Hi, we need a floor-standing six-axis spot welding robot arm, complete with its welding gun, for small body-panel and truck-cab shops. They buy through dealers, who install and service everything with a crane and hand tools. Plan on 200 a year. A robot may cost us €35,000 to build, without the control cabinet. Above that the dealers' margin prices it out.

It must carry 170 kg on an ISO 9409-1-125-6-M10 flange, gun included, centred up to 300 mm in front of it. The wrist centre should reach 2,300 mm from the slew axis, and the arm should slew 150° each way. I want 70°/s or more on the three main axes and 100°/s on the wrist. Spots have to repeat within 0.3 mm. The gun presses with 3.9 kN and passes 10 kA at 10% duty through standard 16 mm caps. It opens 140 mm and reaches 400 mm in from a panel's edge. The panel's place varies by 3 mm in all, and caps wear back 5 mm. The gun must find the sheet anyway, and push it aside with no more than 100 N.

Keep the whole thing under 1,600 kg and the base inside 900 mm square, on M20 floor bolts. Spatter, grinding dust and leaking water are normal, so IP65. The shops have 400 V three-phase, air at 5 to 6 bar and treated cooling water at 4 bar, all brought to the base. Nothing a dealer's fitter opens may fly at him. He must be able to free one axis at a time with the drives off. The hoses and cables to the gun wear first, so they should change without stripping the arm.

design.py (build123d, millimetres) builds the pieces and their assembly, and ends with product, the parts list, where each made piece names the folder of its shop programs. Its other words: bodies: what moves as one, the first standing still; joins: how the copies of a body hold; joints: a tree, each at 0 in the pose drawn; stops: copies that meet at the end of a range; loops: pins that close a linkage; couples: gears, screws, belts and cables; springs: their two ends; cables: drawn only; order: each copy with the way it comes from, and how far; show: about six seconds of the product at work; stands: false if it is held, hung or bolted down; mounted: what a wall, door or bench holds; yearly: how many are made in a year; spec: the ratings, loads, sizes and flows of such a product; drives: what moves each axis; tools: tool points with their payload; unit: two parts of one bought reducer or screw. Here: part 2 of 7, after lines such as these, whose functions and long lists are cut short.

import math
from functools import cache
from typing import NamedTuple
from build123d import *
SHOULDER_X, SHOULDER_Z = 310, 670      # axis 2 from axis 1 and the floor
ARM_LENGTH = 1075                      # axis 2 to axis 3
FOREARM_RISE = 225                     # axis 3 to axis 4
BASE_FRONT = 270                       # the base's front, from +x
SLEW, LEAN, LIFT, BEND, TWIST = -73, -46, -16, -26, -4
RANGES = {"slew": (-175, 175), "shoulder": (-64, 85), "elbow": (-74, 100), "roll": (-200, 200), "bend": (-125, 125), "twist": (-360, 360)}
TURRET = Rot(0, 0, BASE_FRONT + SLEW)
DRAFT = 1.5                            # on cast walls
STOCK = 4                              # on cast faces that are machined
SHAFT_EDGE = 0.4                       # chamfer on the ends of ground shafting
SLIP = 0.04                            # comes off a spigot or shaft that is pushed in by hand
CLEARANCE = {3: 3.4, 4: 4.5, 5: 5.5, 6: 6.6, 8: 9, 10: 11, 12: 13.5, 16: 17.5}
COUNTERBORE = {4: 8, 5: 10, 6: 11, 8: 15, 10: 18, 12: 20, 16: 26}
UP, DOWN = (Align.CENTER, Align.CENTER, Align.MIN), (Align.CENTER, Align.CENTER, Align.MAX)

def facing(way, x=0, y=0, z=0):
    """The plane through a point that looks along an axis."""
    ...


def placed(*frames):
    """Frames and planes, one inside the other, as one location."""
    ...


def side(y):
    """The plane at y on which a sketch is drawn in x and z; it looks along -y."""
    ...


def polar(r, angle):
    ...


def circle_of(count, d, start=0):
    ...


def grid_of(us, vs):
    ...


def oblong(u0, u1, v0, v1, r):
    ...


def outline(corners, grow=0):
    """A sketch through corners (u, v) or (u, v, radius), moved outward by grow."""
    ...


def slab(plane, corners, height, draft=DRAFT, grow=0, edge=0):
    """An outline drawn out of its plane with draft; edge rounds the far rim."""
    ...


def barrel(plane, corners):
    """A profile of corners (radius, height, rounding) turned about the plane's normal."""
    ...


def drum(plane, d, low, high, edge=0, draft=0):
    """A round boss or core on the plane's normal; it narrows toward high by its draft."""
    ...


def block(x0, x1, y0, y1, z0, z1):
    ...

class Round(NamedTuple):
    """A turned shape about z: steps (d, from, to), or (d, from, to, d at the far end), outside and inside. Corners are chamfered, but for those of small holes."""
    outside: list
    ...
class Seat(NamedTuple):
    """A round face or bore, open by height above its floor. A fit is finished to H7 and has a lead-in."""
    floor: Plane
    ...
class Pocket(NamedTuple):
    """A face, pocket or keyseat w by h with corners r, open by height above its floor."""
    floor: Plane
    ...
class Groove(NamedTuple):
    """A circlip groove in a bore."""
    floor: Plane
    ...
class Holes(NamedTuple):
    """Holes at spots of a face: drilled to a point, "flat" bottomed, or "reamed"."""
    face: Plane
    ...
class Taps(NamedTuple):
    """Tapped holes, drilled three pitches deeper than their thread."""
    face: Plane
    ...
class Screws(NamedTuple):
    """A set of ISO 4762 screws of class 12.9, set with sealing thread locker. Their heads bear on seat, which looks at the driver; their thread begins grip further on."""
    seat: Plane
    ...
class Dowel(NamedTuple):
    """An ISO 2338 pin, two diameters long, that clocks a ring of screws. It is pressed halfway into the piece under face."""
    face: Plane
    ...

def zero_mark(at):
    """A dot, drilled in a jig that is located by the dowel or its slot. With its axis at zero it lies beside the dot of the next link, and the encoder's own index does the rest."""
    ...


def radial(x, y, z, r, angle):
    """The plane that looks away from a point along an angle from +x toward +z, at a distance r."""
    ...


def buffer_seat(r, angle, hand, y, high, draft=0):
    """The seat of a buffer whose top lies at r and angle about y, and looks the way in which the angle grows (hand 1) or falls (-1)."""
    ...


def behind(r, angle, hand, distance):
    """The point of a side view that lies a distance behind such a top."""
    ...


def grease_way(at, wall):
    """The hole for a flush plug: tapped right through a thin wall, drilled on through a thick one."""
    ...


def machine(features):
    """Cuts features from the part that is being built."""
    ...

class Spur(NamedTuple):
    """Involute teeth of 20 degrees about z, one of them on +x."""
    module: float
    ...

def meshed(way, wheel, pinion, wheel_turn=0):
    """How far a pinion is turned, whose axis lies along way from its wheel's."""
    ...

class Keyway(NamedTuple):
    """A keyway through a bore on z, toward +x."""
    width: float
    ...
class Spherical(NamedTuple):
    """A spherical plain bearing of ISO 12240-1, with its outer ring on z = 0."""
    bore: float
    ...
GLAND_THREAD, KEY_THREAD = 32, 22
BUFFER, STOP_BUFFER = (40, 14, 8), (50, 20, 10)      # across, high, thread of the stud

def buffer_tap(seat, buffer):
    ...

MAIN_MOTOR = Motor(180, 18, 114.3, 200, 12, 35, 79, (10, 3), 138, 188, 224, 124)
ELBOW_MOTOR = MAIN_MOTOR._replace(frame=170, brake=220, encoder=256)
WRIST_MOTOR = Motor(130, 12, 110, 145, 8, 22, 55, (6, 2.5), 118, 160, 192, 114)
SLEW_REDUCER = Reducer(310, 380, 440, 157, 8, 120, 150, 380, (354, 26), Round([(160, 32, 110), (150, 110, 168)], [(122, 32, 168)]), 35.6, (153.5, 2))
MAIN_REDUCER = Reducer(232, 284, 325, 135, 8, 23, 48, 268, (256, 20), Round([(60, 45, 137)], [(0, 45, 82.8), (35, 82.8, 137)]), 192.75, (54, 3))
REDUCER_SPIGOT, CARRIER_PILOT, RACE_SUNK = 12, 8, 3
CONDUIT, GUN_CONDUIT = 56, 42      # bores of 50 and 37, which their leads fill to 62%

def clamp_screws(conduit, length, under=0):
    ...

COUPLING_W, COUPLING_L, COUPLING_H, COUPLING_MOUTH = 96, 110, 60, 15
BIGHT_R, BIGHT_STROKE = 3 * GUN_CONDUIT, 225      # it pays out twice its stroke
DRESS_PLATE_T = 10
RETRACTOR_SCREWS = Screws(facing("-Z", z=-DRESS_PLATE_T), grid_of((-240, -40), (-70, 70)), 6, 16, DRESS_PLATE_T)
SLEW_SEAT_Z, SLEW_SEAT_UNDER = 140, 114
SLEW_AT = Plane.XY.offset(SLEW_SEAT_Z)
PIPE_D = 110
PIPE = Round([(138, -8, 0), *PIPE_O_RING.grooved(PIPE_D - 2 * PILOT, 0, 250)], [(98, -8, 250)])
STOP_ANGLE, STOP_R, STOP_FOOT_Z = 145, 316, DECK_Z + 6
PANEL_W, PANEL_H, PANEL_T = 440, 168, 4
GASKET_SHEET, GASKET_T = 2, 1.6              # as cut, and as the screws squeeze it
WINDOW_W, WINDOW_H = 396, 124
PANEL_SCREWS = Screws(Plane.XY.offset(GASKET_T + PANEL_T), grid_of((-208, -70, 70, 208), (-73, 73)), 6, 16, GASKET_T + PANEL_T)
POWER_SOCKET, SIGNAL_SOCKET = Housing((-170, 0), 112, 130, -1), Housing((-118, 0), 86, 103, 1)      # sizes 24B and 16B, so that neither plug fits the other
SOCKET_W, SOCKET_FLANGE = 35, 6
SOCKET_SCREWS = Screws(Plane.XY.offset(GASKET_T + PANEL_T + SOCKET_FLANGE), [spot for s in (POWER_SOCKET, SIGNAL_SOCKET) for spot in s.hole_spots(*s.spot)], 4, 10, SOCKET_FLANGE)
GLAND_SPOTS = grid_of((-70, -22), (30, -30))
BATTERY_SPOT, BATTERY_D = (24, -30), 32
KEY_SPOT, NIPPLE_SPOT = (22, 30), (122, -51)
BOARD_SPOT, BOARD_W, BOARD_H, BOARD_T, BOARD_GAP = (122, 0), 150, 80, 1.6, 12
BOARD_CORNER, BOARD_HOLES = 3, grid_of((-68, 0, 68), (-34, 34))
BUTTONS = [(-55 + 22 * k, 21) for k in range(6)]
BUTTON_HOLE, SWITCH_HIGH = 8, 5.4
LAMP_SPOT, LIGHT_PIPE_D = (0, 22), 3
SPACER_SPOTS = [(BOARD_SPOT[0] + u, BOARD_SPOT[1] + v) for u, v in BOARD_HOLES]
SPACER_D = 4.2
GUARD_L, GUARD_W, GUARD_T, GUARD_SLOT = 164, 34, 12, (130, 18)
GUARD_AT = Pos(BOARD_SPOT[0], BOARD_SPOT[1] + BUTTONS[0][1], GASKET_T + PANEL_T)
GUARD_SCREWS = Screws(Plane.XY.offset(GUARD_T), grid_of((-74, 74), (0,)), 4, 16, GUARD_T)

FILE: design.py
PANEL_CUTS = [SOCKET_SCREWS.taps(PANEL_T + 2), GUARD_SCREWS.on(GUARD_AT).taps(PANEL_T + 2), Taps(Plane.XY.offset(GASKET_T + PANEL_T), [NIPPLE_SPOT], 8, PANEL_T + 3),
              Holes(Plane.XY.offset(GASKET_T + PANEL_T), SPACER_SPOTS, SPACER_D, PANEL_T + 1), Holes(Plane((*BOARD_SPOT, GASKET_T + PANEL_T)), [LAMP_SPOT], LIGHT_PIPE_D, PANEL_T + 1)]


def panel_sketch():
    with BuildSketch() as sketch:
        RectangleRounded(PANEL_W, PANEL_H, 20)
        with Locations(PANEL_SCREWS.spots):
            Circle(CLEARANCE[6] / 2, mode=Mode.SUBTRACT)
        for socket in (POWER_SOCKET, SIGNAL_SOCKET):
            with Locations(socket.spot):
                RectangleRounded(SOCKET_W, socket.length, 3, mode=Mode.SUBTRACT)
        with Locations(KEY_SPOT):
            Circle(KEY_THREAD / 2 + 0.2, mode=Mode.SUBTRACT)
        with Locations(GLAND_SPOTS):
            Circle(GLAND_THREAD / 2 + 0.3, mode=Mode.SUBTRACT)
        with Locations(BATTERY_SPOT):
            Circle(BATTERY_D / 2 + 0.3, mode=Mode.SUBTRACT)
        with Locations(BOARD_SPOT):
            with Locations(BUTTONS):
                Circle(BUTTON_HOLE / 2, mode=Mode.SUBTRACT)
    return sketch.sketch


def make_connector_panel():
    with BuildPart() as panel:
        extrude(Plane.XY.offset(GASKET_T) * panel_sketch(), PANEL_T)
        machine(PANEL_CUTS)
    return panel.part


def make_panel_gasket():
    with BuildPart() as gasket:
        with BuildSketch():
            RectangleRounded(PANEL_W, PANEL_H, 20)
            RectangleRounded(WINDOW_W, WINDOW_H, 12, mode=Mode.SUBTRACT)
            with Locations(PANEL_SCREWS.spots):
                Circle(CLEARANCE[6] / 2, mode=Mode.SUBTRACT)
        extrude(amount=GASKET_SHEET)
    return gasket.part


def make_board():
    with BuildPart() as board:
        with BuildSketch():
            RectangleRounded(BOARD_W, BOARD_H, BOARD_CORNER)
            with Locations(BOARD_HOLES):
                Circle(1.6, mode=Mode.SUBTRACT)
        extrude(amount=BOARD_T)
    return board.part


def make_socket(s):
    half = s.length / 2
    with BuildPart() as socket:
        add(slab(Plane.XY, oblong(-21.5, 21.5, -s.holes / 2 - 5, s.holes / 2 + 5, 4), SOCKET_FLANGE, 0))
        add(slab(Plane.XY.offset(-20), oblong(0.5 - SOCKET_W / 2, SOCKET_W / 2 - 0.5, 0.5 - half, half - 0.5, 4), 50, 0))
        add(slab(Plane.XY.offset(12), oblong(-14, 14, 4 - half, half - 4, 2), 20, 0), mode=Mode.SUBTRACT)
        add(block(16 * s.key - 2, 16 * s.key + 2, -4, 4, 12, 31), mode=Mode.SUBTRACT)
        Holes(Plane.XY.offset(SOCKET_FLANGE), s.hole_spots(), CLEARANCE[4], SOCKET_FLANGE + 1).cut()
    return socket.part


def make_key_switch():
    with BuildPart() as switch:
        Round([(KEY_THREAD, -50, 0), (29, 0, 6), (20, 6, 14)], edge=1).turn()
        add(block(-1, 1, -4, 4, 4, 14), mode=Mode.SUBTRACT)
    return switch.part


def guard_sketch():
    with BuildSketch() as sketch:
        RectangleRounded(GUARD_L, GUARD_W, 8)
        RectangleRounded(*GUARD_SLOT, 6, mode=Mode.SUBTRACT)
    return sketch.sketch


def make_button_guard():
    with BuildPart() as guard:
        extrude(guard_sketch(), GUARD_T)
        GUARD_SCREWS.holes().cut()
    return guard.part


def make_button():
    """A rubber boot whose stem reaches the switch."""
    with BuildPart() as button:
        Round([(5, SWITCH_HIGH - BOARD_GAP - PANEL_T, -PANEL_T - 1), (BUTTON_HOLE + 1.2, -PANEL_T - 1, 0), (14, 0, 2), (10, 2, 5)]).turn()
    return button.part


def make_light_pipe():
    with BuildPart() as pipe:
        Round([(LIGHT_PIPE_D + 0.06, 2 - BOARD_GAP - PANEL_T, 0), (5, 0, 1.5)], edge=0.3).turn()
    return pipe.part


def make_battery():
    with BuildPart() as holder:
        Round([(BATTERY_D, -62, 0), (40, 0, 4), (30, 4, 16)], edge=1).turn()
    return holder.part


# ================================================================ turret
DISC_D, DISC_Z, DISC_TOP = 580, SLEW_SEAT_Z + SLEW_REDUCER.flange_to, 312
TRAY = [(322, -165, 60), (322, 20, 60), (225, 140, 150), (185, 350, 70), (-465, 350, 44), (-465, -32, 44), (-265, -32, 40), (-205, -262, 90), (110, -262, 150)]
TRAY_LOW, TRAY_FLOOR, TRAY_TOP, TRAY_RIM = 340, 358, 380, 28
TRUNNION_X, TRUNNION_Z, BALANCER_Y = -555, 588, 160
EAR_GAP, EAR_T, EAR_BOSS = 160, 28, 104
LEFT_EAR = [(150, 345), (150, 378), (110, 392, 120), (-470, 705, 110), (-650, 590, 50), (-462, 345)]
RIGHT_EAR = [(-90, 345), (-90, 420, 30), (-470, 705, 110), (-650, 590, 50), (-462, 345)]
EAR_FACE = EAR_GAP + EAR_T + 8
BARREL_D, BARREL_W = 410, 130
SUPPORT = [(84, 350), (312, 350), (335, 392, 30), (474, 556), (122, 620)]
SUPPORT_LEFT, SUPPORT_RIGHT = -2, 16 - BARREL_W
# The support's front leg takes the balancer's pull and the slewing torque: it slants evenly down to the neck, and runs into the tray's rim on fillets
SUPPORT_POCKET, SUPPORT_FILLET = [(108, 385, 14), (240, 385, 40), (305, 470), (140, 560)], 20
BARREL_AT = facing("+Y", SHOULDER_X, 0, SHOULDER_Z)
SHOULDER_Y = MAIN_REDUCER.flange_to                     # the output face of the axis 2 reducer
SHOULDER_REDUCER_AT = facing("-Y", SHOULDER_X, SHOULDER_Y, SHOULDER_Z)
MOTOR_BEHIND = MAIN_REDUCER.length + 27                 # a main motor's flange, behind its reducer's output face
SHOULDER_MOTOR_AT = facing("+Y", SHOULDER_X, SHOULDER_Y - MOTOR_BEHIND, SHOULDER_Z).location * Rot(0, 0, 180)
MAIN_CASE_RING, MAIN_CARRIER_RING = circle_of(16, 305, 11.25), circle_of(12, 186, 15)
SHOULDER_CASE_BOLTS = Screws(Plane.XY.offset(144), MAIN_CASE_RING, 12, 120, 144 - MAIN_REDUCER.flange_to)
SLEW_CASE_BOLTS = Screws(facing("-Z", z=SLEW_REDUCER.flange_from), circle_of(16, 410, -3.75), 12, 50, SLEW_REDUCER.flange_to - SLEW_REDUCER.flange_from)
SLEW_CASE_DOWEL = Dowel(Plane.XY.offset(SLEW_REDUCER.flange_to), polar(205, -7.5), 10)
MAIN_CASE_DOWEL, MAIN_CARRIER_DOWEL = Dowel(Plane.XY.offset(MAIN_REDUCER.flange_to), (152.5, 0), 10), Dowel(facing("-Z"), (93, 0), 10)
MAIN_MOTOR_BOLTS = MAIN_MOTOR.screws(35)

# Centre gear and pinion of axis 1
CENTRE_TEETH, SLEW_TEETH = Spur(2.5, 110, 0, 22), Spur(2.5, 20, 100, 126)
CENTRE_GEAR = Round([(170, -4, 0), (CENTRE_TEETH.tip_d(), 0, 22)], [(150, -4, 0), (122, 0, 22)])
CENTRE_GEAR_AT = SLEW_AT.offset(SLEW_REDUCER.input.outside[-1][2])
CENTRE_SCREWS = Screws(Plane.XY.offset(15), circle_of(8, 137), 6, 25, 15)
CENTRE_GEAR_CUTS = [CENTRE_SCREWS.counterbores(7), CENTRE_SCREWS.holes()]
CENTRE_GEAR_HOLES = Holes(Plane.XY.offset(22), circle_of(12, 212), 25, 23)
SLEW_MOTOR_ANGLE, SLEW_MOTOR_Z = 252, 432
SLEW_CENTRES = CENTRE_TEETH.module * (CENTRE_TEETH.teeth + SLEW_TEETH.teeth) / 2
SLEW_MOTOR_SPOT = polar(SLEW_CENTRES, SLEW_MOTOR_ANGLE)
SLEW_MOTOR_AT = facing("-Z", *SLEW_MOTOR_SPOT, SLEW_MOTOR_Z).location * Rot(0, 0, 90)
SLEW_ROTOR_AT = facing("-Z", *SLEW_MOTOR_SPOT, SLEW_MOTOR_Z).location * Rot(0, 0, -meshed(SLEW_MOTOR_ANGLE, CENTRE_TEETH, SLEW_TEETH))
SLEW_PINION = Round([(54, 12, 80), (43, 80, 100), (SLEW_TEETH.tip_d(), 100, 126)], [(35, 12, 79), (CLEARANCE[8], 79, 114), (COUNTERBORE[8], 114, 126)])
SLEW_KEYWAY = Keyway(MAIN_MOTOR.key[0], MAIN_MOTOR.shaft / 2 + MAIN_MOTOR.key[1] + 0.3, 12, 65)
DRAW_BOLT = Screws(Plane.XY.offset(114), [(0, 0)], 8, 50, 114 - MAIN_MOTOR.shaft_length)
PIPE_SEAL = (PIPE.outside[-1][0], 130, 12)
PIPE_SEAL_AT = Plane.XY.offset(346)
# A split entry plate closes the pipe and grips each lead, so that the harness twists inside the pipe
ENTRY_AT, ENTRY_HIGH = Plane.XY.offset(TRAY_FLOOR), 22
# Each of the 17 leads has its own grommet: twelve round the rim, four encoders' leads inside them, and the weld cable in the middle
LEADS = {"shoulder power": 12, "elbow power": 12, "roll power": 10, "bend power": 10, "twist power": 10, "air": 10, "flow": 12, "return": 12, "gun signal": 8, "slew power": 12, "slew signal": 8,
         "shoulder signal": 8, "elbow signal": 8, "roll signal": 8, "bend signal": 8, "twist signal": 8, "weld": 20}
LEAD_SPOTS = dict(zip(LEADS, [*circle_of(12, 78), *circle_of(4, 42, 45), (0, 0)]))
ENTRY_SCREWS = Screws(Plane.XY.offset(ENTRY_HIGH), circle_of(3, 141, 90), 5, 30, ENTRY_HIGH)

# The balancer swings on two bearings GE35, which also hold it sideways between the shoulders of the pins
CAN_BOSS, TRUNNION_BEARING, TRUNNION_PLAY = EAR_GAP - 4, Spherical(35, 55, 20, 25, 47), 0.3
PIN_SHOULDER = EAR_FACE - CAN_BOSS - (TRUNNION_BEARING.inner_width - TRUNNION_BEARING.width) / 2 - TRUNNION_PLAY
TRUNNION_PIN = Round([(72, -10, 0), (45 - SLIP, 0, PIN_SHOULDER), (TRUNNION_BEARING.bore - SLIP / 2, PIN_SHOULDER, 63)], edge=1)
PIN_SCREWS = Screws(facing("-Z", z=-4), circle_of(6, 58), 6, 16, 4)
PIN_CUTS = [PIN_SCREWS.counterbores(6), PIN_SCREWS.holes()]
TRUNNIONS_AT = [facing(way, TRUNNION_X, BALANCER_Y + hand * EAR_FACE, TRUNNION_Z) for way, hand in (("-Y", 1), ("+Y", -1))]
BRACKET_T, PLATE_THIN = 6, 4
BRACKETS_AT = [facing("+Y", x, BALANCER_Y + EAR_FACE, z) for x, z in ((-105, 460), (-365, 444))]
BRACKET_SCREWS = Screws(Plane.XY.offset(BRACKET_T), grid_of((-32, 32), (0,)), 8, 20, BRACKET_T)
BARREL_PLUG_ANGLE = 20                                  # under the horizontal
BARREL_PLUG_AT, BARREL_VENT_AT = [Plane(Pos(SHOULDER_X, -72, SHOULDER_Z) * Rot(0, angle, 0) * facing("+X", BARREL_D / 2 - sunk).location) for angle, sunk in ((BARREL_PLUG_ANGLE, 2), (-135, 0))]
SLEW_PLUGS_AT = [facing("+Z", x, y, TRAY_FLOOR) for x, y in ((0, 120), (95, 75))]
SLEW_DOG = (STOP_ANGLE + 180 - BASE_FRONT, 336, 20)     # a rib from disc to tray: direction on the turret, reach, width
# A block under the arm's disc bears two buffers, which the arm's dogs meet a little past each end of axis 2
OVERRUN = 2
SHOULDER_STOP_R, SHOULDER_STOP_Y, STOP_BLOCK_Y = 250, 33, 60
SHOULDER_DOGS = (24, 203)                               # their faces on the arm, from +x toward +z
SHOULDER_STOPS = [(SHOULDER_DOGS[0] - RANGES["shoulder"][1] - OVERRUN, 1), (SHOULDER_DOGS[1] - RANGES["shoulder"][0] + OVERRUN, -1)]      # angle and hand
SHOULDER_AXIS = Pos(SHOULDER_X, 0, SHOULDER_Z)
STOP_BLOCK = [(*behind(SHOULDER_STOP_R + hand * out, angle, hand, STOP_BUFFER[1]), 2) for angle, hand in SHOULDER_STOPS for out in (-27, 27)]
SHOULDER_BUFFERS_AT = [Plane(placed(SHOULDER_AXIS, buffer_seat(SHOULDER_STOP_R, angle, hand, SHOULDER_STOP_Y, STOP_BUFFER[1]))) for angle, hand in SHOULDER_STOPS]
SHOULDER_MARK_ANGLE = 115
EAR_PAD_AT = facing("+Y", -305, BALANCER_Y + EAR_GAP + EAR_T, 520)


def motor_seat(motor, at, wall, spot_face, above=STOCK + 3):
    """The face, spigot bore and tapped holes for a motor that stands at that place."""
    face = Plane(at * Rot(180, 0, 0))
    return [Seat(face, spot_face, above), Seat(face.offset(-wall), motor.spigot, wall, True), motor.screws(25 if motor is WRIST_MOTOR else 35).on(at).taps()]


# Slew reducer, pipe seal and slew motor; shoulder reducer and its motor; trunnions; conduit brackets
TURRET_CUTS = [
    Seat(facing("-Z", z=DISC_Z), DISC_D + 10, STOCK + 1),
    Seat(facing("-Z", z=DISC_Z + 8), SLEW_REDUCER.body, 8, True),
    SLEW_CASE_BOLTS.on(SLEW_AT).taps(), SLEW_CASE_DOWEL.on(SLEW_AT).mating_slot(),
    Seat(Plane.XY.offset(TRAY_FLOOR), 152, SLEW_MOTOR_Z + STOCK - TRAY_FLOOR),
    Seat(PIPE_SEAL_AT, PIPE_SEAL[1], PIPE_SEAL[2], True),
    *motor_seat(MAIN_MOTOR, SLEW_MOTOR_AT, 8, 250),
    Seat(BARREL_AT, BARREL_D + 10, STOCK + 1),
    Seat(BARREL_AT.offset(-REDUCER_SPIGOT - 2), MAIN_REDUCER.body, REDUCER_SPIGOT + 2, True),
    *motor_seat(MAIN_MOTOR, SHOULDER_MOTOR_AT, 8, 252, 18),
    SHOULDER_CASE_BOLTS.on(SHOULDER_REDUCER_AT).counterbores(36), SHOULDER_CASE_BOLTS.on(SHOULDER_REDUCER_AT).holes(STOCK + 1), MAIN_CASE_DOWEL.on(SHOULDER_REDUCER_AT).mating_slot(),
    *[cut for at in TRUNNIONS_AT for face in [Plane(at.location * Rot(180, 0, 0))]
      for cut in (Seat(face, EAR_BOSS + 4, STOCK + 1), Seat(face.offset(-38), 45, 38, True), PIN_SCREWS.on(at).taps())],
    *[cut for at in BRACKETS_AT for cut in (Pocket(at, 130, 60, 25, STOCK + 1), BRACKET_SCREWS.on(at).taps())],
]
# Grease ways of axes 2 and 1; entry plate; buffers; zero marks of axes 1 and 2
TURRET_HOLES = [Taps(BARREL_PLUG_AT, [(0, 0)], 16, 14), Holes(BARREL_PLUG_AT, [(0, 0)], 8, 66), *grease_way(BARREL_VENT_AT, 68), *[cut for at in SLEW_PLUGS_AT for cut in grease_way(at, 20)],
                ENTRY_SCREWS.on(ENTRY_AT).taps(), *[buffer_tap(at, STOP_BUFFER) for at in SHOULDER_BUFFERS_AT],
                zero_mark(facing("-X", -DISC_D / 2, 0, DISC_Z + 8)), zero_mark(radial(SHOULDER_X, -8, SHOULDER_Z, BARREL_D / 2, SHOULDER_MARK_ANGLE))]


def support_foot():
    """The fillets on both sides of the support's front leg, as wide as the tray's rim."""
    reach = SUPPORT_FILLET + 1
    left, right = [[(y + hand * reach, TRAY_FLOOR), (y + hand * reach, TRAY_TOP), (y, TRAY_TOP, SUPPORT_FILLET), (y, TRAY_TOP + reach)] for y, hand in ((SUPPORT_LEFT, 1), (SUPPORT_RIGHT, -1))]
    with BuildPart() as foot:
        add(slab(facing("+X", TRAY[0][0] - TRAY_RIM), left + right[::-1], 2 * TRAY_RIM, draft=0))
        add(slab(Plane.XY.offset(TRAY_TOP), TRAY, reach, draft=0), mode=Mode.INTERSECT)
    return foot.part


@cache
def turret_body():
    with BuildPart() as body:
        # Disc and neck, and the tray on them
        add(barrel(Plane.XY, [(0, DISC_Z - STOCK), (DISC_D / 2, DISC_Z - STOCK), (DISC_D / 2, DISC_TOP, 5), (232, DISC_TOP, 10), (252, TRAY_LOW + 4), (0, TRAY_LOW + 4)]))
        add(slab(Plane.XY.offset(TRAY_TOP), TRAY, TRAY_LOW - TRAY_TOP, draft=5, edge=14))
        add(slab(Plane.XY.offset(TRAY_TOP), TRAY, TRAY_FLOOR - TRAY_TOP, draft=8, grow=-TRAY_RIM, edge=6), mode=Mode.SUBTRACT)
        add(drum(Plane.XY, 148, TRAY_FLOOR - 2, TRAY_FLOOR + STOCK, draft=10))
        # Ears for the balancer, with their bosses and pads
        for ear, hand in ((LEFT_EAR, 1), (RIGHT_EAR, -1)):
            add(slab(side(BALANCER_Y + hand * EAR_GAP), ear, -hand * EAR_T, draft=0, edge=5))
        for at in TRUNNIONS_AT:
            add(drum(at, EAR_BOSS, 14, -STOCK, draft=4))
        for at in BRACKETS_AT:
            add(slab(at.offset(-12), oblong(-48, 48, -15, 15, 12), 12 + STOCK, draft=0))
        add(slab(EAR_PAD_AT.offset(-2), oblong(-38, 38, -9, 9, 8), 5, draft=10))
        # Pedestal of the slew motor
        add(slab(Plane((*SLEW_MOTOR_SPOT, TRAY_FLOOR - 4)), oblong(-94, 94, -94, 94, 22), SLEW_MOTOR_Z + STOCK - TRAY_FLOOR + 4, draft=2))
        # Shoulder barrel, the flat of its grease plug, its support with the stop block, and the stop dog
        add(barrel(BARREL_AT, [(0, STOCK), (BARREL_D / 2, STOCK), (BARREL_D / 2, -BARREL_W, 12), (122, -BARREL_W), (120, SHOULDER_Y - MOTOR_BEHIND - STOCK), (0, SHOULDER_Y - MOTOR_BEHIND - STOCK)]))
        add(drum(BARREL_PLUG_AT, 44, 0, 4), mode=Mode.SUBTRACT)
        add(slab(side(SUPPORT_LEFT), SUPPORT, SUPPORT_LEFT - SUPPORT_RIGHT, draft=0, edge=10))
        add(support_foot())
        add(SHOULDER_AXIS * slab(side(STOP_BLOCK_Y), STOP_BLOCK, STOP_BLOCK_Y + 36, draft=0))
        with Locations(Rot(0, 0, SLEW_DOG[0])):
            add(block(DISC_D / 2 - 64, SLEW_DOG[1], -SLEW_DOG[2] / 2, SLEW_DOG[2] / 2, DISC_Z + 1, TRAY_LOW + 14))
    return body.part


@cache
def turret_gear_room():
    with BuildPart() as room:
        # Room for the centre gear and its pinion
        add(barrel(Plane.XY, [(0, DISC_Z - STOCK), (186, DISC_Z - STOCK), (186, 338, 10), (PIPE_D / 2 + 3, 338), (PIPE_D / 2 + 3, TRAY_FLOOR + STOCK), (0, TRAY_FLOOR + STOCK)]))
        add(barrel(Plane((*SLEW_MOTOR_SPOT, 0)), [(0, DISC_Z + 10), (33, DISC_Z + 10), (33, 345), (53, 365), (53, SLEW_MOTOR_Z + STOCK), (0, SLEW_MOTOR_Z + STOCK)]))
    return room.part


@cache
def turret_barrel_room():
    back = SHOULDER_Y - MAIN_REDUCER.length - 4
    with BuildPart() as room:
        # Pocket in the support, room for the reducer, and a ring that lightens the barrel
        add(slab(side(STOCK), SUPPORT_POCKET, BARREL_W - 34, draft=0, edge=0))
        add(drum(BARREL_AT, BARREL_D + 2, STOCK, -BARREL_W), mode=Mode.SUBTRACT)
        add(barrel(BARREL_AT, [(0, STOCK), (138, STOCK), (138, back, 8), (53, back), (53, -BARREL_W), (0, -BARREL_W)]))
        add(barrel(BARREL_AT, [(168, STOCK), (188, STOCK), (188, -50, 9), (168, -50, 9)]))
    return room.part


def make_turret():
    with BuildPart() as turret:
        add(turret_body())
        add([turret_gear_room(), turret_barrel_room()], mode=Mode.SUBTRACT)
        machine([*TURRET_CUTS, *TURRET_HOLES])
    return turret.part


def make_entry_plate():
    with BuildPart() as plate:
        Round([(151, 0, ENTRY_HIGH)], edge=1).turn()
        Cylinder(PIPE_D / 2 + 3, 10, align=UP, mode=Mode.SUBTRACT)
        machine([ENTRY_SCREWS.holes(), *[Holes(ENTRY_SCREWS.seat, [LEAD_SPOTS[lead]], d, ENTRY_HIGH, "flat") for lead, d in LEADS.items()]])
    return plate.part


def make_centre_gear():
    with BuildPart() as gear:
        CENTRE_GEAR.turn()
        machine([CENTRE_TEETH, *CENTRE_GEAR_CUTS, CENTRE_GEAR_HOLES])
    return gear.part


def make_slew_pinion():
    with BuildPart() as pinion:
        SLEW_PINION.turn()
        machine([SLEW_TEETH, SLEW_KEYWAY])
    return pinion.part


@cache
def make_trunnion_pin():
    with BuildPart() as pin:
        TRUNNION_PIN.turn()
        machine(PIN_CUTS)
    return pin.part


BRACKET = [(-48, -14, 4), (48, -14, 4), (48, 14, 4), (19, 14, 6), (19, 156, 4), (-19, 156, 4), (-19, 14, 6), (-48, 14, 4)]
BRACKET_CLAMP_AT = Pos(0, 100, BRACKET_T) * Rot(0, 0, 90)
BRACKET_CUTS = [clamp_screws(CONDUIT, 12).on(BRACKET_CLAMP_AT).taps(BRACKET_T + 2)]


def bracket_sketch():
    with BuildSketch() as sketch:
        add(outline(BRACKET))
        with Locations(BRACKET_SCREWS.spots):
            Circle(CLEARANCE[8] / 2, mode=Mode.SUBTRACT)
    return sketch.sketch


@cache
def make_conduit_bracket():
    with BuildPart() as bracket:
        extrude(bracket_sketch(), BRACKET_T, dir=(0, 0, 1))
        machine(BRACKET_CUTS)
    return bracket.part


# ================================================================ lower arm
ARM_PARTING, ARM_WALL = 215, 12
HUB_D = 320
ARM_UPPER = [(88, 370, 900), (92, 850, 350), (HUB_D / 2, 1010, 160), (HUB_D / 2, ARM_LENGTH + HUB_D / 2, HUB_D / 2), (-HUB_D / 2, ARM_LENGTH + HUB_D / 2, HUB_D / 2), (-HUB_D / 2, 1000, 1500)]
ARM_OUTER = [(246, 6, 12), *ARM_UPPER, (-142, 280, 260), (-294, -18, 54), (-222, -108, 54), (-50, 6, 260)]      # side view, with the ear
ARM_INNER = [(226, 38, 12), *ARM_UPPER, (-142, 280, 260), (-152, 38, 20)]                                        # side view, beam alone
ARM_FRONT = [(-200, 50), (20, 50, 200), (200, 82, 700), (560, 104, 900), (850, 192, 300), (1300, 192),           # front view: z, y
             (1300, 286), (990, 356, 250), (760, 348, 500), (200, 252, 700), (-200, 250)]
PIN_R = 220                                              # balancer pin; in line with the trunnions when the arm is upright
PIN_ANGLE = math.degrees(math.atan2(TRUNNION_Z - SHOULDER_Z, TRUNNION_X - SHOULDER_X))
PIN_X, PIN_Z = polar(PIN_R, PIN_ANGLE)
ARM_DISC_Y, DISC_FACE, LUG_GAP = 100, SHOULDER_Y - 5 - STOCK, 22
ARM_PIN_AT = facing("-Y", PIN_X, 244, PIN_Z)
ARM_PIN = Round([(72, -10, 0), (40 - SLIP, 0, 71), (35 - SLIP / 2, 71, 134)], edge=1)
SHOULDER_AT = facing("-Y", y=SHOULDER_Y)
SHOULDER_BOLTS = Screws(Plane.XY.offset(115), MAIN_CARRIER_RING, 16, 140, 115)
ELBOW_Y, HUB_FLOOR = 200, 285                            # the output face of the axis 3 reducer; the floor of the hub's recess
HUB_AT = facing("-Y", y=ELBOW_Y, z=ARM_LENGTH)
ELBOW_GRIP = 70
ELBOW_BOLTS = Screws(facing("-Z", z=-ELBOW_GRIP), MAIN_CARRIER_RING, 16, 100, ELBOW_GRIP)
HUB_RECESS = [(102, 946, 20), (144, 1030, 140), (144, ARM_LENGTH + 144, 144), (-144, ARM_LENGTH + 144, 144), (-144, 946, 20)]
PADS_AT = [facing("+Y", -12, y, z) for y, z in ((284, 304), (359, 816))]
LABEL_W, LABEL_H, LABEL_T = 138, 172, 0.8
LABEL_SLOPE = Vector(0, ARM_FRONT[8][1] - ARM_FRONT[9][1], ARM_FRONT[8][0] - ARM_FRONT[9][0]).normalized()
LABEL_AT = Plane(Vector(-28, ARM_FRONT[9][1], ARM_FRONT[9][0]) + LABEL_SLOPE * 348, x_dir=(-1, 0, 0), z_dir=(0, LABEL_SLOPE.Z, -LABEL_SLOPE.Y))
CLAMP_PLATE_W, CLAMP_PLATE_H = 104, 110
ARM_CLAMPS_AT = [facing("+Y", 52, 124, -100).location * Rot(0, 0, 22), facing("+Y", 0, HUB_FLOOR + 8, ARM_LENGTH).location * Rot(0, 0, -20)]
PAD_HOLES = [(-18, 18), (-36, -12, 12, 36)]
FRONT_DOG = [polar(180, SHOULDER_DOGS[0]), (*polar(SHOULDER_STOP_R + 27, SHOULDER_DOGS[0]), 4), (240, 156, 8), (110, 222), (100, 150)]
REAR_DOG = [polar(192, SHOULDER_DOGS[1]), (*polar(SHOULDER_STOP_R + 24, SHOULDER_DOGS[1]), 4), (*polar(SHOULDER_STOP_R + 20, SHOULDER_DOGS[1] - 10), 8), polar(192, SHOULDER_DOGS[1] - 18)]
ELBOW_STOP_R, ELBOW_LUG, ELBOW_LUG_Y = 222, (303, 287), 146      # the lug of axis 3: its two faces about the hub, and how far in it reaches
ELBOW_MARK_ANGLE = 173
ARM_MARKS = [zero_mark(radial(0, 14, 0, BARREL_D / 2 - 0.5, SHOULDER_MARK_ANGLE)), zero_mark(radial(0, ELBOW_Y + 3, ARM_LENGTH, HUB_D / 2, ELBOW_MARK_ANGLE))]
# Shoulder seat; elbow seat; bores of the balancer's pin; pads and conduit clamps
ARM_CUTS = [
    Seat(SHOULDER_AT.offset(SHOULDER_Y - 4), BARREL_D + 10, STOCK + 1),
    Seat(SHOULDER_AT.offset(5), 262, STOCK + 1), Seat(SHOULDER_AT, MAIN_REDUCER.carrier, 5, True), SHOULDER_BOLTS.on(SHOULDER_AT).taps(),
    *[MAIN_CARRIER_DOWEL.on(at).mating_slot() for at in (SHOULDER_AT, HUB_AT)],
    Seat(HUB_AT.offset(5), HUB_D + 20, STOCK + 1), Seat(HUB_AT, MAIN_REDUCER.carrier, 5, True),
    ELBOW_BOLTS.on(HUB_AT).counterbores(HUB_FLOOR - ELBOW_Y - ELBOW_GRIP + 1), ELBOW_BOLTS.on(HUB_AT).holes(STOCK + 5),
    Seat(facing("+Y", PIN_X, ARM_PIN_AT.origin.Y, PIN_Z), 78, 8),
    Seat(facing("+Y", PIN_X, BALANCER_Y + 18, PIN_Z), 40, ARM_PIN_AT.origin.Y - BALANCER_Y - 18, True),
    Seat(facing("+Y", PIN_X, 108, PIN_Z), 35, 36, True, False), PIN_SCREWS.on(ARM_PIN_AT).taps(),
    *[Taps(at, grid_of(holes, (0,)), 8, 12) for at, holes in zip(PADS_AT, PAD_HOLES)],
    *[cut for at in ARM_CLAMPS_AT for cut in (Seat(Plane(at), 108, STOCK + 1), clamp_screws(CONDUIT, 20, PLATE_THIN).on(at * Pos(0, 0, PLATE_THIN)).taps())],
]


def arm_beam(grow, outer):
    """The side view, drafted both ways from the parting, trimmed to the front view."""
    with BuildPart() as beam:
        add(slab(side(ARM_PARTING), outer, -160, grow=grow))
        add(slab(side(ARM_PARTING), ARM_INNER, 190, grow=grow))
        add(slab(facing("+X", -400), [(y, z, *r) for z, y, *r in ARM_FRONT], 800, draft=0, grow=grow), mode=Mode.INTERSECT)
    return beam.part

@cache
def arm_body():
    with BuildPart() as body:
        # The beam, its edges rounded
        add(arm_beam(0, ARM_OUTER))
        skin = [f for f in body.faces() if abs(f.normal_at().Y) > 0.9 and abs(f.center().Y - ARM_PARTING) > 1]
        rim = [e for f in skin for e in f.edges()]
        fillet([e for e in rim if sum(e.is_same(o) for o in rim) == 1], 7)
        # Shoulder disc, inner lug, and the bosses of the balancer's pin
        add(barrel(side(0), [(0, 0), (BARREL_D / 2 - 1, 0), (BARREL_D / 2 + 1, -ARM_DISC_Y, 12), (0, -ARM_DISC_Y)]))
        add(slab(side(ARM_DISC_Y - 2), [(-120, 70, 20), (PIN_X - 50, PIN_Z + 44, 48), (PIN_X - 50, PIN_Z - 56, 48), (-120, -120, 20)], 36, edge=6))
        add(drum(facing("+Y", PIN_X, 0, PIN_Z), 84, ARM_DISC_Y - 10, BALANCER_Y - LUG_GAP, edge=4, draft=4))
        add(drum(facing("+Y", PIN_X, 0, PIN_Z), 84, ARM_PARTING + 5, BALANCER_Y + LUG_GAP, edge=4, draft=4))
        # The dogs of axis 2, two pads, and the lug of axis 3
        for dog in (FRONT_DOG, REAR_DOG):
            add(slab(side(70), dog, 66, edge=3))
        for at in PADS_AT:
            add(slab(at.offset(-18), oblong(-60, 60, -21, 21, 20), 18, draft=6, edge=3))
        add(slab(facing("-Y", 0, ARM_PARTING, ARM_LENGTH), [(*polar(ELBOW_STOP_R + hand * out, angle), 4) for angle, hand in zip(ELBOW_LUG, (1, -1)) for out in (-22, 22)], ARM_PARTING - ELBOW_LUG_Y, edge=2))
        add(slab(side(HUB_FLOOR), HUB_RECESS, -100, draft=-DRAFT), mode=Mode.SUBTRACT)      # recess of the hub
        for at in ARM_CLAMPS_AT:
            add(drum(Plane(at), 104, -26, STOCK, draft=4))
    return body.part


@cache
def arm_room():
    with BuildPart() as room:
        # The beam is hollow between disc and hub
        add(arm_beam(-ARM_WALL, ARM_INNER))
        add(block(-300, 300, 0, 400, 916, 1400), mode=Mode.SUBTRACT)
        add(drum(side(0), BARREL_D + 6, 0, -ARM_DISC_Y - 2), mode=Mode.SUBTRACT)
        add(slab(Plane.XY.offset(20), oblong(-40, 100, 118, 200, 20), 50, draft=0))                              # the conduit's way in
        add(slab(Plane.XY.offset(896), oblong(-20, 76, HUB_FLOOR - 4, 342, 10), 62, draft=0))                    # and out
    return room.part


@cache
def arm_dish():
    """The hollows on the inner side of the disc."""
    with BuildPart() as dish:
        add(barrel(side(0), [(0, 0), (188, 0), (186, -72, 14), (134, -72, 14), (130, -DISC_FACE), (66, -DISC_FACE), (62, -80, 14), (0, -80)]))
    return dish.part


@cache
def hub_dish():
    with BuildPart() as dish:
        add(barrel(HUB_AT, [(0, 20), (146, 20), (144, -68, 9), (124, -68, 9), (122, 5 + STOCK), (66, 5 + STOCK), (62, -66, 14), (0, -66)]))
    return dish.part


def make_lower_arm():
    with BuildPart() as arm:
        add(arm_body())
        add([arm_room(), arm_dish(), hub_dish()], mode=Mode.SUBTRACT)
        machine([*ARM_CUTS, *ARM_MARKS])
    return arm.part


def make_arm_pin():
    with BuildPart() as pin:
        ARM_PIN.turn()
        machine(PIN_CUTS)
    return pin.part


def make_label_plate():
    with BuildPart() as label:
        with BuildSketch():
            RectangleRounded(LABEL_W, LABEL_H, 4)
        extrude(amount=LABEL_T)
    return label.part


@cache
def make_clamp_plate():
    with BuildPart() as plate:
        with BuildSketch():
            RectangleRounded(CLAMP_PLATE_W, CLAMP_PLATE_H, 24)
            with Locations(clamp_screws(CONDUIT, 0).spots):
                Circle(CLEARANCE[6] / 2, mode=Mode.SUBTRACT)
        extrude(amount=PLATE_THIN)
    return plate.part


# ================================================================ spring balancer: x runs from the trunnions to the pin
PIN_IN_TURRET = Vector(SHOULDER_X, 0, SHOULDER_Z) + Vector(polar(PIN_R, PIN_ANGLE - LEAN)[0], 0, polar(PIN_R, PIN_ANGLE - LEAN)[1])
PIN_REACH = math.hypot(PIN_IN_TURRET.X - TRUNNION_X, PIN_IN_TURRET.Z - TRUNNION_Z)
BALANCER = TURRET * Pos(TRUNNION_X, BALANCER_Y, TRUNNION_Z) * Rot(0, math.degrees(math.atan2(TRUNNION_Z - PIN_IN_TURRET.Z, PIN_IN_TURRET.X - TRUNNION_X)), 0)
CAN_D, CAN_BORE, CAN_REAR, CAN_FRONT, CAN_END_WALL = 282, 260, -240, 487, 22
TRUNNION_RELIEF = 46      # the seat's shoulder touches the outer ring only
ROD_D, ROD_BORE, ROD_LENGTH = 50, 34, 757
GUIDE_RING, WIPER = (ROD_D + 0.2, 58, 30), (ROD_D - 0.4, 58, 7)
GUIDE_RING_AT = facing("+X", CAN_FRONT - GUIDE_RING[2] - WIPER[2])
CAN_COVER = Round([(294, -16, 0), (CAN_BORE + 4 - 4 * SLIP, 0, 5)], [(CLEARANCE[12], -16, -3), (25.1, -3, 5)], 1)
CAN_COVER_AT = facing("+X", CAN_REAR)
CAN_SCREWS = Screws(facing("-Z", z=-16), circle_of(8, 278, 22.5), 6, 25, 16)      # shear-off screws; the jack screws load each with 2.4 kN
GUIDE_D, GUIDE_LENGTH = 25, 310
GUIDE_SCREW = Screws(facing("-Z", z=-13), [(0, 0)], 12, 35, 13)
GUIDE_AT = CAN_COVER_AT.offset(-3)
# Two retaining rings in one groove behind the piston keep the springs in, so the cover comes off without load. With the arm upright the piston stands 4 clear of them;
# two M16 screws in place of the cover's plugs then jack the piston forward, and the arm's pin slides in or out
CAN_CLIP, CAN_CLIP_X = (268, 2, 17), -221
JACK_TAPS = Taps(CAN_SCREWS.seat, grid_of((0,), (-95, 95)), 16, 26)
ROD_END_REACH, ROD_END_SHANK = 80, 60      # ISO 12240-4, size 35
SPRING_PILOT = 142
PISTON = Round([(252, 0, 20), (SPRING_PILOT, 20, 30), (76, 30, 45)], [(28, 0, 25), (ROD_D + 0.2, 25, 45)], 1)
PISTON_BUSH = (GUIDE_D + 0.1, 28, 20)
ROD_AT = facing("+X", PIN_REACH - ROD_END_REACH - ROD_LENGTH)
PISTON_AT = ROD_AT.offset(-25)
SPRING_FROM = PISTON_AT.origin.X + 20
SPRING_LENGTH = CAN_FRONT - CAN_END_WALL - SPRING_FROM
# Wound hot in opposite hands, the springs give 19 kN with the arm upright and 56 N/mm more: 32 kN and 6,900 N m at full reach.
# Their 51CrV4 is tempered to 1,500 MPa, peened and preset; the outer's wire works between 520 and 825 MPa, the inner's between 325 and 620.
OUTER_SPRING, INNER_SPRING = (26, 250, 11.5), (20, 188, 16)      # wire, outside, active coils
OUTER_FREE, INNER_FREE = 1050, 905
LIFTING_LUGS = (-190, 440)
CAN_RIB = 6
# Cover seat and retaining rings; guide seat; trunnion bearings; lifting holes
CAN_CUTS = [
    Seat(facing("-X", CAN_REAR), 310, 14), Seat(facing("-X", CAN_REAR + 7), CAN_BORE + 4, 7, True), CAN_SCREWS.on(CAN_COVER_AT).taps(),
    Groove(facing("-X", CAN_CLIP_X + 2 * CAN_CLIP[1] + 0.15), CAN_CLIP[0], 2 * CAN_CLIP[1] + 0.15),
    Seat(facing("+X", CAN_FRONT), 310, 12), Seat(GUIDE_RING_AT, GUIDE_RING[1], GUIDE_RING[2] + WIPER[2], True),
    *[cut for way, hand in (("+Y", 1), ("-Y", -1)) for face in [facing(way, y=hand * CAN_BOSS)]
      for cut in (Seat(face, 100, 9), Seat(face.offset(-TRUNNION_BEARING.width), TRUNNION_BEARING.outside, TRUNNION_BEARING.width, True),
                  Seat(face.offset(-TRUNNION_BEARING.width - 10), TRUNNION_RELIEF, 10))],
    Holes(facing("+Y", y=12), [(x, -CAN_D / 2 - 18) for x in LIFTING_LUGS], 18, 24, "flat"),
]


@cache
def balancer_body():
    r = CAN_D / 2
    with BuildPart() as body:
        # The can with a rim at each end, two trunnion bosses, two lifting lugs, and a rib along its top and each side
        add(barrel(facing("+X"), [(0, CAN_REAR - STOCK), (r + 6, CAN_REAR - STOCK), (r + 6, CAN_REAR + 30, 10), (r, CAN_REAR + 45, 20), (r, CAN_FRONT - 50, 20),
                                  (r + 5, CAN_FRONT - 38, 10), (r + 5, CAN_FRONT + STOCK, 10), (0, CAN_FRONT + STOCK)]))
        for way in ("+Y", "-Y"):
            add(barrel(facing(way), [(0, r - 20), (52, r - 20), (44, CAN_BOSS + STOCK), (0, CAN_BOSS + STOCK)]))
        for x, height in grid_of(LIFTING_LUGS, (9, -9)):
            add(slab(side(0), [(x - 26, r - 8), (x + 26, r - 8), (x + 20, r + 38, 18), (x - 20, r + 38, 18)], height, draft=5))
        for hand in (1, -1):
            add(slab(side(0), oblong(CAN_REAR + 20, CAN_FRONT - 20, r - 10, r + CAN_RIB + 1, 7), hand * 20, draft=8, edge=3))
            add(slab(side(hand * (r - 8)), oblong(CAN_REAR + 20, CAN_FRONT - 20, -20, 20, 12), -hand * (8 + CAN_RIB + 1), draft=20, edge=3))
    return body.part


@cache
def balancer_room():
    with BuildPart() as room:
        # The front wall bears a pilot for the inner spring and the boss of the guide ring
        wall, pilot = CAN_FRONT - CAN_END_WALL, SPRING_PILOT / 2
        add(barrel(facing("+X"), [(0, CAN_REAR - 20), (CAN_BORE / 2, CAN_REAR - 20), (CAN_BORE / 2, wall, 3), (pilot, wall), (pilot - 1, wall - 10), (pilot - 9, wall - 10), (pilot - 11, wall),
                                  (40, wall), (38, wall - 20), (26, wall - 20), (26, CAN_FRONT + 20), (0, CAN_FRONT + 20)]))
    return room.part


def make_balancer_housing():
    with BuildPart() as housing:
        add(balancer_body())
        add(balancer_room(), mode=Mode.SUBTRACT)
        machine(CAN_CUTS)
    return housing.part


def make_balancer_cover():
    with BuildPart() as cover:
        CAN_COVER.turn()
        machine([CAN_SCREWS.holes(), JACK_TAPS])
    return cover.part


def make_balancer_guide():
    with BuildPart() as guide:
        Round([(GUIDE_D, 0, GUIDE_LENGTH)], edge=SHAFT_EDGE).turn()
        GUIDE_SCREW.taps().cut()
    return guide.part


def make_balancer_piston():
    with BuildPart() as piston:
        PISTON.turn()
    return piston.part


ROD_THREAD = Taps(Plane.XY.offset(ROD_LENGTH), [(0, 0)], 36, ROD_END_SHANK + 6)


def make_balancer_rod():
    with BuildPart() as rod:
        Round([(ROD_D, 0, ROD_LENGTH)], [(ROD_BORE, 0, ROD_LENGTH)], 0).turn()
        ROD_THREAD.cut()
    return rod.part


def make_spring(wire, outside, coils):
    with BuildPart() as spring:
        Round([(outside, 0, SPRING_LENGTH)], [(outside - 2 * wire, 0, SPRING_LENGTH)], 0).turn()
    return spring.part


def make_rod_end():
    """The eye on y, its shank along -x."""
    with BuildPart() as eye:
        add(drum(facing("+Y"), 82, -10.5, 10.5))
        add(drum(facing("-X"), 36, 34, ROD_END_REACH + ROD_END_SHANK))
        add(drum(facing("+Y"), 47.06, -20, 20), mode=Mode.SUBTRACT)
    return eye.part


def make_rod_end_ball():
    with BuildPart() as ball:
        Round([(52, -12.5, -10.7), (47, -10.7, 10.7), (52, 10.7, 12.5)], [(35, -12.5, 12.5)]).turn()
    return ball.part


# ================================================================ elbow housing
ELBOW_PARTING, ELBOW_HALF, ELBOW_WALL = 42, 140, 13
ELBOW_R, ELBOW_REAR, ELBOW_FRONT, ELBOW_TOP = 170, 50, 240, 374
ELBOW_FACE = ELBOW_Y - MAIN_REDUCER.flange_to
ELBOW_BOX = [(ELBOW_FRONT + 5.5, 88, 24), (ELBOW_FRONT + 5.5, ELBOW_TOP, 18), (ELBOW_REAR - 7, ELBOW_TOP, 18)]
ELBOW_LEFT = [*ELBOW_BOX, (ELBOW_REAR - 7, 120, 14), (20, -60, 20), (128, -92, 20)]
ELBOW_RIGHT = [*ELBOW_BOX, (ELBOW_REAR - 7, 94, 10), (98, 94, 8), (98, -83, 14), (128, -92, 16)]
ELBOW_SLOPE = [(-ELBOW_HALF - 20, 112), (-ELBOW_HALF - 20, -200), (ELBOW_PARTING - 4, -200), (ELBOW_PARTING - 4, -110), (-ELBOW_HALF + 12, 84, 30)]      # y, z
ELBOW_REDUCER_AT = facing("-Y", y=ELBOW_Y)
ELBOW_CASE_BOLTS = Screws(facing("-Z", z=MAIN_REDUCER.flange_from), MAIN_CASE_RING, 12, 45, MAIN_REDUCER.flange_to - MAIN_REDUCER.flange_from)
ELBOW_MOTOR_AT = facing("+Y", y=ELBOW_Y - MOTOR_BEHIND).location * Rot(0, 0, 180)

# Three motors behind the housing drive three concentric shafts through equal spur pairs
PAIR_MODULE, PINION_TEETH, WHEEL_TEETH, PAIR_WIDTH, PAIR_HUB = 2, 40, 50, 16, 12
PAIR_CENTRES = PAIR_MODULE * (PINION_TEETH + WHEEL_TEETH) / 2
WRIST_DRIVES = {"twist": (28, 76, 90), "bend": (126, 108, 90), "roll": (222, 140, 180)}      # the motor's direction from +y, x of its gears, turn of its sockets
WHEEL_SPUR = Spur(PAIR_MODULE, WHEEL_TEETH, 0, PAIR_WIDTH)
WRIST_MOTOR_BOLTS = WRIST_MOTOR.screws(25)


def wrist_motor_at(axis, turn=None):
    """In the forearm's frame."""
    way, _, sockets = WRIST_DRIVES[axis]
    return facing("+X", ELBOW_REAR, *polar(PAIR_CENTRES, way)).location * Rot(0, 0, sockets if turn is None else turn)


def wrist_rotor_at(axis):
    return wrist_motor_at(axis, meshed(WRIST_DRIVES[axis][0], WHEEL_SPUR, pinion_spur(axis)))


def pinion_spur(axis):
    low = WRIST_DRIVES[axis][1] - ELBOW_REAR
    return Spur(PAIR_MODULE, PINION_TEETH, low, low + PAIR_WIDTH)


RISE = Pos(0, 0, FOREARM_RISE)
FOREARM_SPIGOT, FOREARM_FLANGE_D = 200, 270
FOREARM_BOLTS = Screws(facing("+X", ELBOW_FRONT + 20), circle_of(20, 244, 9), 10, 35, 20)
FOREARM_DOWEL = Dowel(facing("+X", ELBOW_FRONT), (122, 0), 8)
TOP_BRACKET_AT = facing("+Z", 178, 20, ELBOW_TOP - 3)
ELBOW_PLUG_AT = facing("+Y", 76, ELBOW_HALF - 2, 186)
# Two plugs for the elbow's reducer, and the vent of the spur gears' room
ELBOW_PLUGS_AT = [*[Plane(Pos(0, 90, 0) * Rot(0, angle, 0) * facing("+X", ELBOW_R + 0.5).location) for angle in (135, 225)], facing("-Y", 140, -ELBOW_HALF, 300)]
# Two bosses bear the buffers that the arm's lug meets a little past each end of axis 3
ELBOW_STOPS = [(ELBOW_LUG[0] - RANGES["elbow"][0] + OVERRUN, -1, 164), (ELBOW_LUG[1] - RANGES["elbow"][1] - OVERRUN, 1, 154)]      # angle, hand, y
BOSS_ROOTS, BOSS_OVER = (ELBOW_HALF - 10, ELBOW_PARTING), 22
ELBOW_BUFFERS_AT = [buffer_seat(ELBOW_STOP_R, angle, hand, y, BUFFER[1], DRAFT) for angle, hand, y in ELBOW_STOPS]
# The plate for the gun's coupling and retractor stands on spacers off the right wall, and the motors' leads run behind it
DRESS_BOSS_AT, DRESS_BOSS_D, DRESS_SPACER = side(-ELBOW_HALF - 14), 30, (8.4, 22, 40)
DRESS_PLATE_AT = DRESS_BOSS_AT.offset(DRESS_SPACER[2])
DRESS_PLATE = [(222, 262, 16), (222, 358, 16), (100, 358, 20), (100, 490, 12), (0, 490, 30), (-270, 400, 16), (-270, 228, 16), (-20, 228, 30), (60, 262, 30)]
DRESS_BOLTS = Screws(DRESS_PLATE_AT.offset(DRESS_PLATE_T), grid_of((95, 205), (280, 340)), 8, 65, DRESS_PLATE_T + DRESS_SPACER[2])
RETRACTOR_AT = facing("-Y", -10, DRESS_BOLTS.seat.origin.Y, 315)
COUPLING_AT, COUPLING_SCREWS = placed(RETRACTOR_AT, Pos(COUPLING_L / 2 + 1, BIGHT_R), Rot(0, 0, -90)), clamp_screws(GUN_CONDUIT, 16)
DRESS_PLATE_CUTS = [DRESS_BOLTS.of(DRESS_PLATE_AT).holes()._replace(depth=DRESS_PLATE_T + 1), RETRACTOR_SCREWS.on(RETRACTOR_AT).of(DRESS_PLATE_AT).back_holes(),
                    COUPLING_SCREWS.on(COUPLING_AT).of(DRESS_PLATE_AT).taps(DRESS_PLATE_T + 2)]
DRESS_BOSS_FACE = Pocket(Plane(DRESS_BOSS_AT.location * Pos(150, 310) * Rot(0, 0, 90)), 100, 150, 0, STOCK + 1)
ELBOW_HOLES = [*[cut for at, wall in zip(ELBOW_PLUGS_AT, (34, 34, ELBOW_WALL)) for cut in grease_way(at, wall)], *[buffer_tap(at, BUFFER) for at in ELBOW_BUFFERS_AT], DRESS_BOLTS.taps(),
               zero_mark(facing("+Y", polar(ELBOW_STOP_R - 16, ELBOW_MARK_ANGLE)[0], ELBOW_STOPS[1][2] + BOSS_OVER, polar(ELBOW_STOP_R - 16, ELBOW_MARK_ANGLE)[1]))]
# Elbow reducer and its motor; forearm seat; wrist motors; bracket; grease plug
ELBOW_CUTS = [
    Seat(facing("+Y", y=ELBOW_FACE), 2 * ELBOW_R + 8, STOCK + 1),
    Seat(facing("+Y", y=ELBOW_FACE - REDUCER_SPIGOT - 2), MAIN_REDUCER.body, REDUCER_SPIGOT + 2, True), ELBOW_CASE_BOLTS.on(ELBOW_REDUCER_AT).taps(),
    MAIN_CASE_DOWEL.on(ELBOW_REDUCER_AT).mating_slot(),
    Pocket(Plane(ELBOW_MOTOR_AT * Rot(180, 0, 0)), 184, 184, 25, STOCK + 1), *motor_seat(ELBOW_MOTOR, ELBOW_MOTOR_AT, 8, 0)[1:],
    Pocket(facing("+X", ELBOW_FRONT, 0, FOREARM_RISE), 340, 350, 25, 10),
    Seat(facing("+X", ELBOW_FRONT - 10, 0, FOREARM_RISE), FOREARM_SPIGOT, 10, True), FOREARM_BOLTS.on(RISE).taps(), FOREARM_DOWEL.on(RISE).hole(),
    *[cut for axis in WRIST_DRIVES for cut in motor_seat(WRIST_MOTOR, RISE * wrist_motor_at(axis), 8, 178, 9)],
    Pocket(TOP_BRACKET_AT, 150, 56, 25, 6), BRACKET_SCREWS.on(TOP_BRACKET_AT).taps(24),
    Seat(ELBOW_PLUG_AT, 36, 4), Taps(ELBOW_PLUG_AT, [(0, 0)], 16, 18),
]


@cache
def elbow_body():
    with BuildPart() as body:
        # The gear case, whose right side slopes in toward the elbow
        add(slab(side(ELBOW_PARTING), ELBOW_RIGHT, ELBOW_HALF + ELBOW_PARTING, draft=1.1, edge=7))
        add(slab(facing("+X"), ELBOW_SLOPE, 300, draft=0), mode=Mode.SUBTRACT)
        add(slab(side(ELBOW_PARTING), ELBOW_LEFT, ELBOW_PARTING - ELBOW_HALF, draft=1.1, edge=12))
        # Reducer barrel, motor pad, and a pad on the left wall
        add(drum(facing("+Y"), 2 * ELBOW_R + 2, ELBOW_PARTING, ELBOW_FACE + STOCK, draft=1.1))
        add(slab(side(ELBOW_PARTING), oblong(-88, 88, -88, 88, 22), 4 + STOCK, draft=5))
        add(slab(facing("+Y", 150, ELBOW_HALF - 4, 280), oblong(-32, 32, -12, 12, 11), 9, draft=8))
        add([drum(Plane(DRESS_BOSS_AT.location * Pos(*spot)), DRESS_BOSS_D, -18, STOCK, draft=3) for spot in DRESS_BOLTS.spots])
        # A swelling gives the twist motor's O-ring a land of 9 all round
        add(slab(side(ELBOW_PARTING), oblong(ELBOW_REAR - 6.5, ELBOW_REAR + 28, 208, 330, 8), ELBOW_PARTING - ELBOW_HALF - 12, draft=1.1, edge=3))
        # The bosses of the buffers, the rear one on a web from the barrel
        for (angle, hand, y), root in zip(ELBOW_STOPS, BOSS_ROOTS):
            face = BUFFER[1] - (y - root) * math.tan(math.radians(DRAFT))
            add(slab(side(root), [(*behind(ELBOW_STOP_R + out, angle, hand, face + back), 4) for out, back in ((-25, 0), (25, 0), (22, 44), (-27, 44))], root - y - BOSS_OVER, edge=2))
        add(slab(side(ELBOW_PARTING), [behind(r, *ELBOW_STOPS[1][:2], back) for r, back in ((160, 16), (ELBOW_STOP_R, 16), (ELBOW_STOP_R, 50), (154, 50))], ELBOW_PARTING - ELBOW_HALF))
    return body.part


@cache
def elbow_gear_room():
    with BuildPart() as room:
        # Room for the three spur pairs, with the hollow of the slope under it
        add(slab(facing("+X", ELBOW_REAR + 22), oblong(ELBOW_WALL - ELBOW_HALF, ELBOW_HALF - ELBOW_WALL, 112, ELBOW_TOP - ELBOW_WALL - 4, 40), ELBOW_FRONT - ELBOW_REAR - 50, draft=0, edge=8))
        with BuildPart():
            add(slab(side(ELBOW_HALF - ELBOW_WALL), [(116, 140), (116, -74, 6), (210, 70, 10), (210, 140)], 2 * (ELBOW_HALF - ELBOW_WALL) - 12, draft=0))
            add(slab(facing("+X"), ELBOW_SLOPE, 300, draft=0, grow=ELBOW_WALL), mode=Mode.SUBTRACT)
        add(drum(facing("+Y"), 2 * ELBOW_R - 6, ELBOW_PARTING, ELBOW_FACE), mode=Mode.SUBTRACT)
        add(drum(facing("+X", z=FOREARM_RISE), FOREARM_SPIGOT - 2 * STOCK, 200, ELBOW_FRONT + 12))
        for axis in WRIST_DRIVES:
            add(drum(Plane(RISE * wrist_motor_at(axis)), WRIST_MOTOR.spigot - 2 * STOCK, -12, 30))
    return room.part


@cache
def elbow_reducer_room():
    back = ELBOW_Y - MAIN_REDUCER.length - 4
    with BuildPart() as room:
        add(barrel(facing("+Y"), [(0, 30), (53, 30), (53, back), (137, back, 8), (139, ELBOW_FACE + STOCK), (0, ELBOW_FACE + STOCK)]))
    return room.part


def make_elbow_housing():
    with BuildPart() as housing:
        add(elbow_body())
        add([elbow_gear_room(), elbow_reducer_room()], mode=Mode.SUBTRACT)
        machine([*ELBOW_CUTS, DRESS_BOSS_FACE, *ELBOW_HOLES])
    return housing.part


def dress_plate_sketch():
    """Its window lets a key reach the vent plug."""
    with BuildSketch() as sketch:
        add(outline(DRESS_PLATE))
        with Locations((ELBOW_PLUGS_AT[2].origin.X, ELBOW_PLUGS_AT[2].origin.Z)):
            Circle(15, mode=Mode.SUBTRACT)
    return sketch.sketch


def make_dress_plate():
    with BuildPart() as plate:
        extrude(dress_plate_sketch(), DRESS_PLATE_T, dir=(0, 0, 1))
        machine(DRESS_PLATE_CUTS)
    return plate.part


SET_SCREW = (6, 10)


def set_screw_at(bore, z):
    """The top of a set screw whose tip bears on the shaft, across from the key."""
    return facing("-X", -bore / 2 - SET_SCREW[1], 0, z)


def set_screw_tap(bore, z):
    return Taps(set_screw_at(bore, z).offset(1), [(0, 0)], SET_SCREW[0], SET_SCREW[1] + 4)
